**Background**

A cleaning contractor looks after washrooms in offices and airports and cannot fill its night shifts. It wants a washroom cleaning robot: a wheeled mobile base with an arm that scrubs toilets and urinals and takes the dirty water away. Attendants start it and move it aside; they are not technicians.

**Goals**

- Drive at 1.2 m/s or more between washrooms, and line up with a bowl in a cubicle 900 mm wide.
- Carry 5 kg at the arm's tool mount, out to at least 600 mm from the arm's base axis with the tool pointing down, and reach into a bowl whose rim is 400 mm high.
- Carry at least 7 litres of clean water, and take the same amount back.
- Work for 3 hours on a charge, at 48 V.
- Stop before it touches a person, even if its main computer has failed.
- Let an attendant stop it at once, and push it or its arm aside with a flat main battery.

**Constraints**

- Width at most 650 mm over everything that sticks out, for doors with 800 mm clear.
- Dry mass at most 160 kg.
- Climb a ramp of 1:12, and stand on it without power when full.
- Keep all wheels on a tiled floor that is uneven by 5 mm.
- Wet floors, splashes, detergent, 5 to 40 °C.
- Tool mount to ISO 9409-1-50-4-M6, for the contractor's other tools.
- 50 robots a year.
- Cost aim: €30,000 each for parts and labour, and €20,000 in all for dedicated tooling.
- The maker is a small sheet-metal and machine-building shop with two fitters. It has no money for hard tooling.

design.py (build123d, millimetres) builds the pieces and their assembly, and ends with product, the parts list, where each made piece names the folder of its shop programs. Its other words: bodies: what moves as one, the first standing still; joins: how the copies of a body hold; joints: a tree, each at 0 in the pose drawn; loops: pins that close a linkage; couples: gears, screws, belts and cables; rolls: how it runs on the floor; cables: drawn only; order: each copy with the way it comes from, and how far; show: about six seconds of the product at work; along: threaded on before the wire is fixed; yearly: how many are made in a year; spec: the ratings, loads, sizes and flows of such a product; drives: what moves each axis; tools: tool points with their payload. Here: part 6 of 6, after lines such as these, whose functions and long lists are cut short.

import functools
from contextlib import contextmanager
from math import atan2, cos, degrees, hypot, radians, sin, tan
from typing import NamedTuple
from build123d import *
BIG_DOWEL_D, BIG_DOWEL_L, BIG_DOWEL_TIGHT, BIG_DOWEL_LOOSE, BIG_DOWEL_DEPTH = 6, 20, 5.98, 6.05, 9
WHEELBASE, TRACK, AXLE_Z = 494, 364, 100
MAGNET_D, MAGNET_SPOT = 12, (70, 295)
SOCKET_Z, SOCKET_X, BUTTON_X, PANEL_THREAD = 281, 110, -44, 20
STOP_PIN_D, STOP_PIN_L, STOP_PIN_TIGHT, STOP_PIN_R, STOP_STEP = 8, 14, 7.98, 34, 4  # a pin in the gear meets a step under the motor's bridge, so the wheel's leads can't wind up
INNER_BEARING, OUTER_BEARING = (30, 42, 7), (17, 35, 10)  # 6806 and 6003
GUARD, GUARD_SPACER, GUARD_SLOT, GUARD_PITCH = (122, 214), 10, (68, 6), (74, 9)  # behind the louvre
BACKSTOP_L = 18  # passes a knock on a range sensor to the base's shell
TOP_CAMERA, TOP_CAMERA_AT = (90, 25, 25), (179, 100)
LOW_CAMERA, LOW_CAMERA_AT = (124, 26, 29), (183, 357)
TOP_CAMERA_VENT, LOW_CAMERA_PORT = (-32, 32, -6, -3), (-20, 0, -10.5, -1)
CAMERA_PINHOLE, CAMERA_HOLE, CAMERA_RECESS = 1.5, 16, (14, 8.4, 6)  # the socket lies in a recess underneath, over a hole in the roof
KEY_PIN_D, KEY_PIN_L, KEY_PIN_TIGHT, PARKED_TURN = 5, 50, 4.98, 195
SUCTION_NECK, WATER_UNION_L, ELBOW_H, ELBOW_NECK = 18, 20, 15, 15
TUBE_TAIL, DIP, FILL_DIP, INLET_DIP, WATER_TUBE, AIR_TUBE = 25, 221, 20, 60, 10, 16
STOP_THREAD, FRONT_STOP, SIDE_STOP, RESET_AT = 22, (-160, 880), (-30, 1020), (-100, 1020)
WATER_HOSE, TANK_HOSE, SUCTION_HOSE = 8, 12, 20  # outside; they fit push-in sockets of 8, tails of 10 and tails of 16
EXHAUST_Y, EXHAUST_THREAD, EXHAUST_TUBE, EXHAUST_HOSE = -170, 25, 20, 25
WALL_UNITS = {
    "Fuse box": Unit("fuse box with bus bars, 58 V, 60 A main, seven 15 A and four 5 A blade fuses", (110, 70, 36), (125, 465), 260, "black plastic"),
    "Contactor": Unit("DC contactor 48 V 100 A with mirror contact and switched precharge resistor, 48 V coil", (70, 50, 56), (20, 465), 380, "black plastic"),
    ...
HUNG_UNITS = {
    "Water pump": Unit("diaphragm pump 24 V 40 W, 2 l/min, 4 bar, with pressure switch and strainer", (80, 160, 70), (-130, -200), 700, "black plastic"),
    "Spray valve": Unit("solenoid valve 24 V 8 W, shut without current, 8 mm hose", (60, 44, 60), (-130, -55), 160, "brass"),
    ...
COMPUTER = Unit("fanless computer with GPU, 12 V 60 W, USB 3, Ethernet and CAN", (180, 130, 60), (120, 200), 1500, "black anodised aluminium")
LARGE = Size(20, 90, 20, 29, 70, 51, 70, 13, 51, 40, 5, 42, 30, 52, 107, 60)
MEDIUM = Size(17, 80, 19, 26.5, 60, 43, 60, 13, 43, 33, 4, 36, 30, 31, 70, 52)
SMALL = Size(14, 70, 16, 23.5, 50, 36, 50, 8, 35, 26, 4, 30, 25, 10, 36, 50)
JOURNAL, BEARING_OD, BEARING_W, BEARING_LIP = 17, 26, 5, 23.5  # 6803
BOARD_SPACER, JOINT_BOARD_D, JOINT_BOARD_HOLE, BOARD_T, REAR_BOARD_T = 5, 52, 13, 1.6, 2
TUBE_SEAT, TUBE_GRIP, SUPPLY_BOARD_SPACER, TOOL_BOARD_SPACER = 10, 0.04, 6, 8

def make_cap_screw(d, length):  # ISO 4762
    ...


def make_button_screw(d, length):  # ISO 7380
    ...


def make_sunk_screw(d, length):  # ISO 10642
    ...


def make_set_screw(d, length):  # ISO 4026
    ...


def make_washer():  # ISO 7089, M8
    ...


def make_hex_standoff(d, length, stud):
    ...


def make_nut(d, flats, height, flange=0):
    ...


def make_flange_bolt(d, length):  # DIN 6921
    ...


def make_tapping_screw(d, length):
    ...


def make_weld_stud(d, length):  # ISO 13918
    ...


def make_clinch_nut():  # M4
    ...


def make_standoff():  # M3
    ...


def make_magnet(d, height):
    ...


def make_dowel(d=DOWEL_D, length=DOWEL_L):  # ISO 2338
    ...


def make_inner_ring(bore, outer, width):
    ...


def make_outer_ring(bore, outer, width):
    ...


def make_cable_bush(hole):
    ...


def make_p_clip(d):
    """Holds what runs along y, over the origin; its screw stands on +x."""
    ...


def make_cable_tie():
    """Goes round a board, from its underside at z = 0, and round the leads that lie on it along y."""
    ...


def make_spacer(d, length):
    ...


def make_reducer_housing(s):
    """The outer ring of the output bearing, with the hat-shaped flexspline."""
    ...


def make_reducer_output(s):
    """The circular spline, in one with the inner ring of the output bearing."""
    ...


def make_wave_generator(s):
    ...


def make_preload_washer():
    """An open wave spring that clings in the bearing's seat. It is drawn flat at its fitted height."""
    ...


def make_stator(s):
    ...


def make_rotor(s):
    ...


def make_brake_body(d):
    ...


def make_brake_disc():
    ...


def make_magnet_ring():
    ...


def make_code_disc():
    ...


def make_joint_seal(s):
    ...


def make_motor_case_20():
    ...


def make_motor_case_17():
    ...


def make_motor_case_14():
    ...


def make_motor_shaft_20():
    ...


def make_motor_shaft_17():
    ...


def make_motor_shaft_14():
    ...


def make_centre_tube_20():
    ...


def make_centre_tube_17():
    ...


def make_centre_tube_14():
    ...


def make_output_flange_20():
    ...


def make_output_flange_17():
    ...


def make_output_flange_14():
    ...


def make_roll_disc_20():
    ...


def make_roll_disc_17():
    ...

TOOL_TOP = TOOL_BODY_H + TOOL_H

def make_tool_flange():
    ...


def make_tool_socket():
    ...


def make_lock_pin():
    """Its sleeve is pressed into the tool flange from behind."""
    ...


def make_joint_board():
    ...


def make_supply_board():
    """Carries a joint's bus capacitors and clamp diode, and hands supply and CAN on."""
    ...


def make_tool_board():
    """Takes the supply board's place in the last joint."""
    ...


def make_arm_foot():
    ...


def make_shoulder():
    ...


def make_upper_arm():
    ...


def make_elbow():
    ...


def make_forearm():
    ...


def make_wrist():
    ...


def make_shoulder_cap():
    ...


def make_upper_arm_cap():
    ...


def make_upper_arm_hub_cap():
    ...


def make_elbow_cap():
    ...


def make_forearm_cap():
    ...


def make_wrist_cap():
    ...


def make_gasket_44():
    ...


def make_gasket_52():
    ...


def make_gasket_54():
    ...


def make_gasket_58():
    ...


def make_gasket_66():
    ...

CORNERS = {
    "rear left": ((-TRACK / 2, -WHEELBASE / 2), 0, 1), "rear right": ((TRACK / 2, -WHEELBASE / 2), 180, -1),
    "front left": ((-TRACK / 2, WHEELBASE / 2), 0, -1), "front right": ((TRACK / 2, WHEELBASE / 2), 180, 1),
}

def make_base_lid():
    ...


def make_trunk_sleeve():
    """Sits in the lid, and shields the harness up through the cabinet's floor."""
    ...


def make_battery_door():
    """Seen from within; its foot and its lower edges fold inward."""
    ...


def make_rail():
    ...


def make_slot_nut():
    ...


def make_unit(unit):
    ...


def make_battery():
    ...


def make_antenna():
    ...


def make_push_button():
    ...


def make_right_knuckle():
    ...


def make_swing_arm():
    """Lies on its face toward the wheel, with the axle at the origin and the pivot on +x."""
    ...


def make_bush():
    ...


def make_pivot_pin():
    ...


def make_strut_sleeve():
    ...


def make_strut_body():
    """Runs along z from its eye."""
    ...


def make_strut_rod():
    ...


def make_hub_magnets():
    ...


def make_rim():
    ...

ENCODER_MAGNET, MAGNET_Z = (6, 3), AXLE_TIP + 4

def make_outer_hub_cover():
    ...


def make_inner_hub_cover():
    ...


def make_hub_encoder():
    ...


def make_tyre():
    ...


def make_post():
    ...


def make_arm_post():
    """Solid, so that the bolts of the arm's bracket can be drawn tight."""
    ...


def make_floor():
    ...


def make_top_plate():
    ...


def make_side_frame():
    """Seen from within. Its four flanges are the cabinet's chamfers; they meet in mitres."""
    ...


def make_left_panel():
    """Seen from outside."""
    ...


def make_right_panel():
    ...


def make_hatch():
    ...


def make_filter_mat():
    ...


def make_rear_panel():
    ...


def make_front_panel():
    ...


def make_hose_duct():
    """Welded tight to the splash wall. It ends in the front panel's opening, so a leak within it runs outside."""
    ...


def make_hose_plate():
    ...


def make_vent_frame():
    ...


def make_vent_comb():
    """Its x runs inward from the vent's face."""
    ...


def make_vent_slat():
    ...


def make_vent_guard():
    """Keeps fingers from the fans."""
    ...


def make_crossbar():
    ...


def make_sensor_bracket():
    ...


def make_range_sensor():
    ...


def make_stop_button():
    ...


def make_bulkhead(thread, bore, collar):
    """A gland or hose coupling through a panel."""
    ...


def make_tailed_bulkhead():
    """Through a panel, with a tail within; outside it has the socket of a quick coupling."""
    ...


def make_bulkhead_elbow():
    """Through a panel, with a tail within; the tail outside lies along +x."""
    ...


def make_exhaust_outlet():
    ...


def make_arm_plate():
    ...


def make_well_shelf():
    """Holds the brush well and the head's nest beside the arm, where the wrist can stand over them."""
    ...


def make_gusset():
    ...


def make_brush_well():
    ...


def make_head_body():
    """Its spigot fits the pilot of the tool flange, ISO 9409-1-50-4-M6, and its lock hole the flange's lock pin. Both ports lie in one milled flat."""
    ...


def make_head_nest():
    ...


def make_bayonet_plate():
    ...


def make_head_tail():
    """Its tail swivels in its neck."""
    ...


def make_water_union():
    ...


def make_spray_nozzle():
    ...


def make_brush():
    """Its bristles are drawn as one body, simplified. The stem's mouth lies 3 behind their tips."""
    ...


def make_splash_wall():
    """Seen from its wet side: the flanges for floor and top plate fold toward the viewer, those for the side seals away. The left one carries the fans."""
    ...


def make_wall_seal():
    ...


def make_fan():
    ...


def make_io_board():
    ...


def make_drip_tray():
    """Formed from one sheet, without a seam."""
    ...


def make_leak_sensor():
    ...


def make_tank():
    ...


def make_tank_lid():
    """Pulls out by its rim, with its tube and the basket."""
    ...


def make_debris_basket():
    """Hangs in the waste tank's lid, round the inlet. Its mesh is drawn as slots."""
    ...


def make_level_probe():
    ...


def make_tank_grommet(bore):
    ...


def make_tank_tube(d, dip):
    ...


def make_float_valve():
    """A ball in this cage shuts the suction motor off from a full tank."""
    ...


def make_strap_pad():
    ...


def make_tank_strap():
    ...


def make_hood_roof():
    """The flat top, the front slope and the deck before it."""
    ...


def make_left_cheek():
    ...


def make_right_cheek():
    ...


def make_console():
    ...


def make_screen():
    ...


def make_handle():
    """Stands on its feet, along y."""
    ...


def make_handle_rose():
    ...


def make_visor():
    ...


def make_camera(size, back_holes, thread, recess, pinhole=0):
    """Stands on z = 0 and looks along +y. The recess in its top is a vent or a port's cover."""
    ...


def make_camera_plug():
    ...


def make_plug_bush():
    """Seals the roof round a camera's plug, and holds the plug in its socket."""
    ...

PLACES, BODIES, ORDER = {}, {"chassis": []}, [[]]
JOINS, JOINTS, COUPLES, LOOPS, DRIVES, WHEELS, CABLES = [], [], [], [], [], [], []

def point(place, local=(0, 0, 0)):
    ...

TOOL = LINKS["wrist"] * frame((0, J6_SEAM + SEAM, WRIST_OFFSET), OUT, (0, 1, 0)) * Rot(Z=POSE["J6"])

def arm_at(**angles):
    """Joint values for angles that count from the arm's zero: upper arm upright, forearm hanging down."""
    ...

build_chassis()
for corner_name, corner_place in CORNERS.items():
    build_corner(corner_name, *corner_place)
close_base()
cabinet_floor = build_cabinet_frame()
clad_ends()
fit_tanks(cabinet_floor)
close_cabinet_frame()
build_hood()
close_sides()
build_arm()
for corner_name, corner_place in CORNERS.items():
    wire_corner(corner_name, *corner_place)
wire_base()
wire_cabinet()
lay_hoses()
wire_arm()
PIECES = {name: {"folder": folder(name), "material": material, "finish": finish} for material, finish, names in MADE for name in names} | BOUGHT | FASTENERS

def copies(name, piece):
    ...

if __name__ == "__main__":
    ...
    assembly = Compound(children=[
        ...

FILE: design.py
        *copies("Bearing 6806 inner ring", make_inner_ring(*INNER_BEARING)),  # Bearing 6806 inner ring
        *copies("Bearing 6806 outer ring", make_outer_ring(*INNER_BEARING)),  # Bearing 6806 outer ring
        *copies("Bearing 6003 inner ring", make_inner_ring(*OUTER_BEARING)),  # Bearing 6003 inner ring
        *copies("Bearing 6003 outer ring", make_outer_ring(*OUTER_BEARING)),  # Bearing 6003 outer ring
        *copies("Hub encoder", make_hub_encoder()),  # Hub encoder
        *copies("Rim", make_rim()),  # Rim
        *copies("Hub magnets", make_hub_magnets()),  # Hub magnets
        *copies("Tyre", make_tyre()),  # Tyre
        *copies("Inner hub cover", make_inner_hub_cover()),  # Inner hub cover
        *copies("Outer hub cover", make_outer_hub_cover()),  # Outer hub cover
        *copies("Encoder magnet", make_magnet(*ENCODER_MAGNET)),  # Encoder magnet
        *copies("Swing arm", make_swing_arm()),  # Swing arm
        *copies("Bush", make_bush()),  # Bush
        *copies("Pivot pin", make_pivot_pin()),  # Pivot pin
        *copies("Strut", make_strut_body()),  # Strut
        *copies("Strut rod", make_strut_rod()),  # Strut rod
        *copies("Right knuckle", make_right_knuckle()),  # Right knuckle
        *copies("Battery", make_battery()),  # Battery
        *copies("Battery door", make_battery_door()),  # Battery door
        *copies("Base lid", make_base_lid()),  # Base lid
        *copies("Trunk sleeve", make_trunk_sleeve()),  # Trunk sleeve
        *copies("Rail", make_rail()),  # Rail
        *copies("Floor", make_floor()),  # Floor
        *copies("Cable bush 16", make_cable_bush(16)),  # Cable bush 16
        *copies("Post", make_post()),  # Post
        *copies("Arm post", make_arm_post()),  # Arm post
        *copies("Splash wall", make_splash_wall()),  # Splash wall
        *copies("Hose duct", make_hose_duct()),  # Hose duct
        *copies("Wall seal", make_wall_seal()),  # Wall seal
        *copies("Hose plate", make_hose_plate()),  # Hose plate
        *copies("Fan", make_fan()),  # Fan
        *copies("Cable bush 30", make_cable_bush(30)),  # Cable bush 30
        *copies("I/O board", make_io_board()),  # I/O board
        *copies("Fuse box", make_unit(WALL_UNITS["Fuse box"])),  # Fuse box
        *copies("Contactor", make_unit(WALL_UNITS["Contactor"])),  # Contactor
        *copies("Second contactor", make_unit(WALL_UNITS["Second contactor"])),  # Second contactor
        *copies("Charge relay", make_unit(WALL_UNITS["Charge relay"])),  # Charge relay
        *copies("Arm controller", make_unit(WALL_UNITS["Arm controller"])),  # Arm controller
        *copies("Safety relay", make_unit(WALL_UNITS["Safety relay"])),  # Safety relay
        *copies("Control converter", make_unit(WALL_UNITS["Control converter"])),  # Control converter
        *copies("Converter 24 V", make_unit(WALL_UNITS["Converter 24 V"])),  # Converter 24 V
        *copies("Converter 12 V", make_unit(WALL_UNITS["Converter 12 V"])),  # Converter 12 V
        *copies("Router", make_unit(WALL_UNITS["Router"])),  # Router
        *copies("Drip tray", make_drip_tray()),  # Drip tray
        *copies("Tank", make_tank()),  # Tank
        *copies("Tank lid", make_tank_lid()),  # Tank lid
        *copies("Debris basket", make_debris_basket()),  # Debris basket
        *copies("Level probe", make_level_probe()),  # Level probe
        *copies("Leak sensor", make_leak_sensor()),  # Leak sensor
        *copies("Drain tube", make_tank_tube(AIR_TUBE, DIP)),  # Drain tube
        *copies("Overflow tube", make_tank_tube(AIR_TUBE, FILL_DIP)),  # Overflow tube
        *copies("Tank grommet 10", make_tank_grommet(WATER_TUBE)),  # Tank grommet 10
        *copies("Dip tube", make_tank_tube(WATER_TUBE, DIP)),  # Dip tube
        *copies("Fill tube", make_tank_tube(WATER_TUBE, FILL_DIP)),  # Fill tube
        *copies("Tank grommet 16", make_tank_grommet(AIR_TUBE)),  # Tank grommet 16
        *copies("Float valve", make_float_valve()),  # Float valve
        *copies("Suction inlet", make_tank_tube(AIR_TUBE, INLET_DIP)),  # Suction inlet
        *copies("Tank strap", make_tank_strap()),  # Tank strap
        *copies("Strap pad", make_strap_pad()),  # Strap pad
        *copies("Top plate", make_top_plate()),  # Top plate
        *copies("Computer", make_unit(COMPUTER)),  # Computer
        *copies("Water pump", make_unit(HUNG_UNITS["Water pump"])),  # Water pump
        *copies("Spray valve", make_unit(HUNG_UNITS["Spray valve"])),  # Spray valve
        *copies("Dosing pump", make_unit(HUNG_UNITS["Dosing pump"])),  # Dosing pump
        *copies("Suction motor", make_unit(HUNG_UNITS["Suction motor"])),  # Suction motor
        *copies("Standby battery", make_unit(HUNG_UNITS["Standby battery"])),  # Standby battery
        *copies("Hood roof", make_hood_roof()),  # Hood roof
        *copies("Console", make_console()),  # Console
        *copies("Left cheek", make_left_cheek()),  # Left cheek
        *copies("Right cheek", make_right_cheek()),  # Right cheek
        *copies("Stop button", make_stop_button()),  # Stop button
        *copies("Reset button", make_push_button()),  # Reset button
        *copies("Wheel release", make_push_button()),  # Wheel release
        *copies("Arm release", make_push_button()),  # Arm release
        *copies("Screen", make_screen()),  # Screen
        *copies("Visor", make_visor()),  # Visor
        *copies("Handle rose", make_handle_rose()),  # Handle rose
        *copies("Handle", make_handle()),  # Handle
        *copies("Plug bush", make_plug_bush()),  # Plug bush
        *copies("Camera plug", make_camera_plug()),  # Camera plug
        *copies("Top camera", make_camera(TOP_CAMERA, 45, 3, TOP_CAMERA_VENT, CAMERA_PINHOLE)),  # Top camera
        *copies("Corner camera", make_camera(LOW_CAMERA, 95, 4, LOW_CAMERA_PORT)),  # Corner camera
        *copies("Front panel", make_front_panel()),  # Front panel
        *copies("P-clip 20", make_p_clip(SUCTION_HOSE)),  # P-clip 20
        *copies("P-clip 8", make_p_clip(WATER_HOSE)),  # P-clip 8
        *copies("Cable gland", make_bulkhead(PANEL_THREAD, 10, 26)),  # Cable gland
        *copies("Antenna", make_antenna()),  # Antenna
        *copies("Water coupling", make_bulkhead(PANEL_THREAD, 8, 28)),  # Water coupling
        *copies("Suction coupling", make_bulkhead_elbow()),  # Suction coupling
        *copies("Overflow outlet", make_bulkhead_elbow()),  # Overflow outlet
        *copies("Exhaust outlet", make_exhaust_outlet()),  # Exhaust outlet
        *copies("Drain coupling", make_tailed_bulkhead()),  # Drain coupling
        *copies("Dock coupling", make_bulkhead(PANEL_THREAD, 12, 28)),  # Dock coupling
        *copies("Gusset", make_gusset()),  # Gusset
        *copies("Arm plate", make_arm_plate()),  # Arm plate
        *copies("Well shelf", make_well_shelf()),  # Well shelf
        *copies("Brush well", make_brush_well()),  # Brush well
        *copies("Head nest", make_head_nest()),  # Head nest
        *copies("Head body", make_head_body()),  # Head body
        *copies("Bayonet plate", make_bayonet_plate()),  # Bayonet plate
        *copies("Head tail", make_head_tail()),  # Head tail
        *copies("Water union", make_water_union()),  # Water union
        *copies("Spray nozzle", make_spray_nozzle()),  # Spray nozzle
        *copies("Brush", make_brush()),  # Brush
        *copies("Rear panel", make_rear_panel()),  # Rear panel
        *copies("Crossbar", make_crossbar()),  # Crossbar
        *copies("Sensor bracket", make_sensor_bracket()),  # Sensor bracket
        *copies("Range sensor", make_range_sensor()),  # Range sensor
        *copies("Left panel", make_left_panel()),  # Left panel
        *copies("Vent frame", make_vent_frame()),  # Vent frame
        *copies("Vent comb", make_vent_comb()),  # Vent comb
        *copies("Vent slat", make_vent_slat()),  # Vent slat
        *copies("Vent guard", make_vent_guard()),  # Vent guard
        *copies("Side frame", make_side_frame()),  # Side frame
        *copies("Right panel", make_right_panel()),  # Right panel
        *copies("Hatch", make_hatch()),  # Hatch
        *copies("Filter mat", make_filter_mat()),  # Filter mat
        *copies("Arm foot", make_arm_foot()),  # Arm foot
        *copies("Motor case 20", make_motor_case_20()),  # Motor case 20
        *copies("Bearing 6803 inner ring", make_inner_ring(JOURNAL, BEARING_OD, BEARING_W)),  # Bearing 6803 inner ring
        *copies("Bearing 6803 outer ring", make_outer_ring(JOURNAL, BEARING_OD, BEARING_W)),  # Bearing 6803 outer ring
        *copies("Cable bush 5", make_cable_bush(5)),  # Cable bush 5
        *copies("Stator 20", make_stator(LARGE)),  # Stator 20
        *copies("Motor shaft 20", make_motor_shaft_20()),  # Motor shaft 20
        *copies("Rotor 20", make_rotor(LARGE)),  # Rotor 20
        *copies("Wave generator 20", make_wave_generator(LARGE)),  # Wave generator 20
        *copies("Brake 60", make_brake_body(LARGE.brake)),  # Brake 60
        *copies("Brake disc 60", make_brake_disc()),  # Brake disc 60
        *copies("Motor encoder ring", make_magnet_ring()),  # Motor encoder ring
        *copies("Joint board", make_joint_board()),  # Joint board
        *copies("Supply board", make_supply_board()),  # Supply board
        *copies("Cable tie", make_cable_tie()),  # Cable tie
        *copies("Tool board", make_tool_board()),  # Tool board
        *copies("Reducer 20", make_reducer_housing(LARGE)),  # Reducer 20
        *copies("Reducer output 20", make_reducer_output(LARGE)),  # Reducer output 20
        *copies("Output flange 20", make_output_flange_20()),  # Output flange 20
        *copies("Preload washer", make_preload_washer()),  # Preload washer
        *copies("Centre tube 20", make_centre_tube_20()),  # Centre tube 20
        *copies("Output encoder ring", make_code_disc()),  # Output encoder ring
        *copies("Joint seal 20", make_joint_seal(LARGE)),  # Joint seal 20
        *copies("Roll disc 20", make_roll_disc_20()),  # Roll disc 20
        *copies("Shoulder", make_shoulder()),  # Shoulder
        *copies("Upper arm", make_upper_arm()),  # Upper arm
        *copies("Motor case 17", make_motor_case_17()),  # Motor case 17
        *copies("Stator 17", make_stator(MEDIUM)),  # Stator 17
        *copies("Motor shaft 17", make_motor_shaft_17()),  # Motor shaft 17
        *copies("Rotor 17", make_rotor(MEDIUM)),  # Rotor 17
        *copies("Wave generator 17", make_wave_generator(MEDIUM)),  # Wave generator 17
        *copies("Reducer 17", make_reducer_housing(MEDIUM)),  # Reducer 17
        *copies("Reducer output 17", make_reducer_output(MEDIUM)),  # Reducer output 17
        *copies("Output flange 17", make_output_flange_17()),  # Output flange 17
        *copies("Centre tube 17", make_centre_tube_17()),  # Centre tube 17
        *copies("Joint seal 17", make_joint_seal(MEDIUM)),  # Joint seal 17
        *copies("Elbow", make_elbow()),  # Elbow
        *copies("Roll disc 17", make_roll_disc_17()),  # Roll disc 17
        *copies("Forearm", make_forearm()),  # Forearm
        *copies("Motor case 14", make_motor_case_14()),  # Motor case 14
        *copies("Stator 14", make_stator(SMALL)),  # Stator 14
        *copies("Motor shaft 14", make_motor_shaft_14()),  # Motor shaft 14
        *copies("Rotor 14", make_rotor(SMALL)),  # Rotor 14
        *copies("Wave generator 14", make_wave_generator(SMALL)),  # Wave generator 14
        *copies("Brake 52", make_brake_body(MEDIUM.brake)),  # Brake 52
        *copies("Brake disc 52", make_brake_disc()),  # Brake disc 52
        *copies("Brake 50", make_brake_body(SMALL.brake)),  # Brake 50
        *copies("Brake disc 50", make_brake_disc()),  # Brake disc 50
        *copies("Reducer 14", make_reducer_housing(SMALL)),  # Reducer 14
        *copies("Reducer output 14", make_reducer_output(SMALL)),  # Reducer output 14
        *copies("Output flange 14", make_output_flange_14()),  # Output flange 14
        *copies("Centre tube 14", make_centre_tube_14()),  # Centre tube 14
        *copies("Joint seal 14", make_joint_seal(SMALL)),  # Joint seal 14
        *copies("Wrist", make_wrist()),  # Wrist
        *copies("Tool flange", make_tool_flange()),  # Tool flange
        *copies("Lock pin", make_lock_pin()),  # Lock pin
        *copies("Tool socket", make_tool_socket()),  # Tool socket
        *copies("Gasket 54", make_gasket_54()),  # Gasket 54
        *copies("Shoulder cap", make_shoulder_cap()),  # Shoulder cap
        *copies("Upper arm cap", make_upper_arm_cap()),  # Upper arm cap
        *copies("Gasket 66", make_gasket_66()),  # Gasket 66
        *copies("Upper arm hub cap", make_upper_arm_hub_cap()),  # Upper arm hub cap
        *copies("Gasket 58", make_gasket_58()),  # Gasket 58
        *copies("Elbow cap", make_elbow_cap()),  # Elbow cap
        *copies("Gasket 44", make_gasket_44()),  # Gasket 44
        *copies("Forearm cap", make_forearm_cap()),  # Forearm cap
        *copies("Gasket 52", make_gasket_52()),  # Gasket 52
        *copies("Wrist cap", make_wrist_cap()),  # Wrist cap
        *copies("Backstop", make_hex_standoff(3, BACKSTOP_L, 8)),  # Backstop
        *copies("Board spacer", make_spacer(3, BOARD_SPACER)),  # Board spacer
        *copies("Button screw M3x20", make_button_screw(3, 20)),  # Button screw M3x20
        *copies("Button screw M3x35", make_button_screw(3, 35)),  # Button screw M3x35
        *copies("Button screw M3x6", make_button_screw(3, 6)),  # Button screw M3x6
        *copies("Button screw M4x10", make_button_screw(4, 10)),  # Button screw M4x10
        *copies("Button screw M4x12", make_button_screw(4, 12)),  # Button screw M4x12
        *copies("Button screw M4x6", make_button_screw(4, 6)),  # Button screw M4x6
        *copies("Button screw M4x8", make_button_screw(4, 8)),  # Button screw M4x8
        *copies("Button screw M5x12", make_button_screw(5, 12)),  # Button screw M5x12
        *copies("Button screw M6x10", make_button_screw(6, 10)),  # Button screw M6x10
        *copies("Button screw M6x12", make_button_screw(6, 12)),  # Button screw M6x12
        *copies("Button screw M8x20", make_button_screw(8, 20)),  # Button screw M8x20
        *copies("Cap screw M2.5x8", make_cap_screw(2.5, 8)),  # Cap screw M2.5x8
        *copies("Cap screw M3x12", make_cap_screw(3, 12)),  # Cap screw M3x12
        *copies("Cap screw M3x25", make_cap_screw(3, 25)),  # Cap screw M3x25
        *copies("Cap screw M3x30", make_cap_screw(3, 30)),  # Cap screw M3x30
        *copies("Cap screw M3x6", make_cap_screw(3, 6)),  # Cap screw M3x6
        *copies("Cap screw M3x8", make_cap_screw(3, 8)),  # Cap screw M3x8
        *copies("Cap screw M4x12", make_cap_screw(4, 12)),  # Cap screw M4x12
        *copies("Cap screw M4x20", make_cap_screw(4, 20)),  # Cap screw M4x20
        *copies("Cap screw M4x25", make_cap_screw(4, 25)),  # Cap screw M4x25
        *copies("Cap screw M4x30", make_cap_screw(4, 30)),  # Cap screw M4x30
        *copies("Cap screw M4x35", make_cap_screw(4, 35)),  # Cap screw M4x35
        *copies("Cap screw M5x12", make_cap_screw(5, 12)),  # Cap screw M5x12
        *copies("Cap screw M5x20", make_cap_screw(5, 20)),  # Cap screw M5x20
        *copies("Cap screw M5x35", make_cap_screw(5, 35)),  # Cap screw M5x35
        *copies("Cap screw M6x12", make_cap_screw(6, 12)),  # Cap screw M6x12
        *copies("Cap screw M6x25", make_cap_screw(6, 25)),  # Cap screw M6x25
        *copies("Cap screw M6x30", make_cap_screw(6, 30)),  # Cap screw M6x30
        *copies("Cap screw M8x30", make_cap_screw(8, 30)),  # Cap screw M8x30

        *copies("Cap screw M8x35", make_cap_screw(8, 35)),  # Cap screw M8x35
        *copies("Cap screw M8x40", make_cap_screw(8, 40)),  # Cap screw M8x40
        *copies("Clinch nut M4", make_clinch_nut()),  # Clinch nut M4
        *copies("Dowel 4x8", make_dowel()),  # Dowel 4x8
        *copies("Dowel 5x50", make_dowel(KEY_PIN_D, KEY_PIN_L)),  # Dowel 5x50
        *copies("Dowel 6x20", make_dowel(BIG_DOWEL_D, BIG_DOWEL_L)),  # Dowel 6x20
        *copies("Dowel 8x14", make_dowel(STOP_PIN_D, STOP_PIN_L)),  # Dowel 8x14
        *copies("Flange bolt M6x45", make_flange_bolt(6, 45)),  # Flange bolt M6x45
        *copies("Flange nut M5", make_nut(5, 8, 5, 11.8)),  # Flange nut M5
        *copies("Guard spacer", make_spacer(3, GUARD_SPACER)),  # Guard spacer
        *copies("Magnet 12x3", make_magnet(MAGNET_D, 3)),  # Magnet 12x3
        *copies("Panel nut M20", make_nut(PANEL_THREAD, 24, 3)),  # Panel nut M20
        *copies("Panel nut M22", make_nut(STOP_THREAD, 27, 3)),  # Panel nut M22
        *copies("Panel nut M25", make_nut(EXHAUST_THREAD, 30, 3)),  # Panel nut M25
        *copies("Set screw M3x3", make_set_screw(3, 3)),  # Set screw M3x3
        *copies("Set screw M4x5", make_set_screw(4, 5)),  # Set screw M4x5
        *copies("Slot nut", make_slot_nut()),  # Slot nut
        *copies("Standoff M3x8", make_standoff()),  # Standoff M3x8
        *copies("Strut sleeve", make_strut_sleeve()),  # Strut sleeve
        *copies("Strut spacer", make_spacer(8, 10)),  # Strut spacer
        *copies("Sunk screw M3x12", make_sunk_screw(3, 12)),  # Sunk screw M3x12
        *copies("Sunk screw M3x8", make_sunk_screw(3, 8)),  # Sunk screw M3x8
        *copies("Tapping screw 3.9x13", make_tapping_screw(3.9, 13)),  # Tapping screw 3.9x13
        *copies("Tool board spacer", make_spacer(3, TOOL_BOARD_SPACER)),  # Tool board spacer
        *copies("Supply board spacer", make_spacer(3, SUPPLY_BOARD_SPACER)),  # Supply board spacer
        *copies("Washer M8", make_washer()),  # Washer M8
        *copies("Weld stud M5x40", make_weld_stud(5, 40)),  # Weld stud M5x40
    ])

PARKED = {f"{name} steering": -hand * round(degrees(atan2(TRACK, WHEELBASE))) for name, (_, _, hand) in CORNERS.items()}  # in an X, so that it can neither roll nor turn
OVER_THE_NEST, OVER_THE_BOWL = arm_at(J1=-114.5, J2=-35, J3=2, J4=0, J5=33), arm_at(J1=0, J2=7, J3=-53, J4=0, J5=46, J6=90)

product = {
    "name": "Washroom cleaning robot",
    "yearly": 50,
    "pieces": PIECES,
    "bodies": BODIES,
    "joins": JOINS,
    "joints": JOINTS,
    "couples": COUPLES,
    "loops": LOOPS,
    # 5 kg at full reach ask 65 N m of J2 and 37 N m of J3; with the cleaning head of 0.6 kg they ask 33 and 14. Through gearing of 70 % their motors
    # give 69 and 46 N m without a pause. "rated" is the gearing's figure for 10 000 hours at 2000 rpm; it bears a mean of 64 and 51 N m over a cycle.
    # The brakes hold 101, 61 and 30 N m: one and a half times the load, and less than each gearing's peak.
    "drives": DRIVES,
    "tools": [{"on": "Tool flange-1", "at": point(TOOL, (0, 0, TOOL_TOP)), "payload_kg": 5}],
    "rolls": {"along": [0, 1, 0], "wheels": WHEELS},
    # Battery, 48 V 60 A: two 7 mm leads to the fuse box behind the hatch; the push button wakes it. It is charged through the left socket (6 mm), the charge
    #   relay and a 15 A fuse: the socket is dead until the charger's pilot closes that relay. The right socket, for service, has another key.
    # Drive rail, 48 V 60 A, behind two contactors, with a 15 A fuse and a pair of 1.5 mm2 (6 mm) for each of: four wheel drivers, arm controller, 24 V converter.
    #   Each wheel driver: hub motor, 6 A and 17 A peak (5 mm, three cores of 1 mm2), and its brake and encoder (4 mm), both down the kingpin and through the axle;
    #   steering motor, 5 A peak (4 mm); steering encoder (2.5 mm). CAN from the computer (4 mm) links the drivers and the service socket.
    # Arm rail, 48 V 10 A, from the arm controller (8 mm): two PTFE cores of 1.5 mm2 (2.2 mm) and a CAN pair (2 mm) run from joint board to joint board.
    #   A cartridge is wired on the bench: its outgoing cores are threaded through its own centre tube; all are soldered into its supply board and tied down there.
    #   They end in keyed XT30 plugs, which are joined before the next cartridge slides in, and lie in the link; the plugs are not drawn
    #   Each supply board: 117 uF of polymer capacitors, for 1.5 V of ripple at 15 A, and a 58 V clamp diode; all that stands on the rail bears 75 V or more.
    #   Each joint board: motor, 9.4, 7.2 or 3.4 A and 15 A peak (3 mm); brake, 24 V 0.2 A by chopping (1.5 mm); both encoder chips; a memory that keeps
    #   the count of whole turns while the brake holds the joint. The last carries the tool board, which also makes, switches and fuses 24 V 2 A for the tool socket (two pairs, 2.2 mm).
    # 24 V 20 A, from its converter to the I/O board (8 mm, 2.5 mm2), with a fuse for each branch: water pump 3 A, valve 1 A, dosing pump 1 A (3.5 mm each),
    #   suction motor 15 A (6 mm), two fans 1 A (2.5 mm); two level probes and the leak sensor, 0.5 A each (3 mm). CAN to the computer (3 mm).
    #   The probes end filling, spraying and sucking at full and empty; the leak sensor stops the pump and the dock.
    # 12 V 12 A, from its converter, which stays on (5 A fuse, 4 mm): computer (4 mm) and router (3 mm). The computer feeds the screen (5 mm)
    #   and four cameras (4 mm, USB-C); Ethernet (5 mm) joins it to the router, the scanner and the arm controller. The router's antenna (3 mm, coaxial) sits on the front panel.
    # Control rail, 24 V 1.2 A, from the control converter, which stays on (5 A fuse, 3 mm): the safety relay, and through it the scanner (5 mm) and three range sensors (3 mm).
    # Stop circuit, category 1, 48 V (5 A fuse, 3 mm): either of two buttons (4 mm, two channels) opens the safety relay. At once that opens the stop inputs of the
    #   arm controller (4 mm) and of the wheel drivers (3 mm), which brake their motors to rest and close the brakes. 1.2 s later it drops both contactors (4 mm each),
    #   and wheels, arm and pumps lose their supply. The blue button (4 mm) resets it only if both mirror contacts show that the contactors have opened.
    # Protective stop: the safe outputs of the scanner and of the range sensors open the same stop inputs, without the computer, which only reads the relay (3 mm, CAN).
    #   From 1.5 m/s the robot stops in 0.8 m, so the scanner's field reaches 1.6 m, 0.25 m more than that from the arm's wrist as it travels. The relay takes a shorter field only
    #   with the drivers' safely limited speed of 0.3 m/s, which also holds for driving backward and sideways.
    # Brake release, 48 V 0.7 A, from the standby battery (charged through a 5 A fuse, 3 mm), so it works after a stop and with a flat main battery. The latching yellow
    #   button (3 mm) feeds the four hub brakes through the drivers' release inputs, and the robot is pushed, unless its wheels stand in the X. While the other is held (3 mm), the arm controller puts it on
    #   the arm rail; the joints open their brakes and short their windings, so that the arm can be pushed aside and sinks only slowly.
    "cables": CABLES,
    "order": ORDER[0],
    "show": [
        {"move": {"roll": 400}, "seconds": 1.2},
        {"move": dict.fromkeys(PARKED, -90), "seconds": 0.5},
        {"move": {**PARKED, **OVER_THE_NEST, **arm_at(J6=-69)}, "seconds": 2.5},
        {"move": arm_at(J2=19.5, J3=-4.5, J5=-15), "seconds": 0.7},
        {"move": arm_at(J6=-39), "seconds": 0.4},
        {"move": arm_at(J2=-8, J3=1, J5=7), "seconds": 0.4},
        {"move": OVER_THE_NEST, "seconds": 0.4},
        {"move": OVER_THE_BOWL, "seconds": 1.4},
        {"move": arm_at(J2=58, J3=-72, J5=14), "seconds": 0.8},
        {"move": arm_at(J1=10, J3=-76, J4=48, J5=22, J6=10), "seconds": 0.8},
        {"move": arm_at(J1=-10, J4=-48, J6=170), "seconds": 1.4},
        {"move": OVER_THE_BOWL, "seconds": 1},
    ],
    "spec": {
        "grams": 125000,
        "volts": 48,
        "run_hours": 3,
        "mates": [["Tool flange-1", "PCD 50"]],
        "flows": [  # from the clean tank's floor to its hose; through the head to the nozzle; from the brush's mouth to the suction hose
            {"of": "water", "in": point(PLACES["Dip tube"][0], (0, 0, 2 - DIP)), "out": point(PLACES["Dip tube"][0], (0, 0, TUBE_TAIL - 2)), "bore": 7},
            {"of": "water", "bar": 4, "in": point(PLACES["Water union"][0], (0, 0, WATER_UNION_L - 2)), "out": point(PLACES["Spray nozzle"][0], (0, 0, 9)), "bore": 0.9},
            {"of": "water", "in": point(PLACES["Brush"][0], (0, 0, 5)), "out": point(PLACES["Head tail"][0], (0, 0, SUCTION_NECK + 18)), "bore": 13},
        ],
    },
}
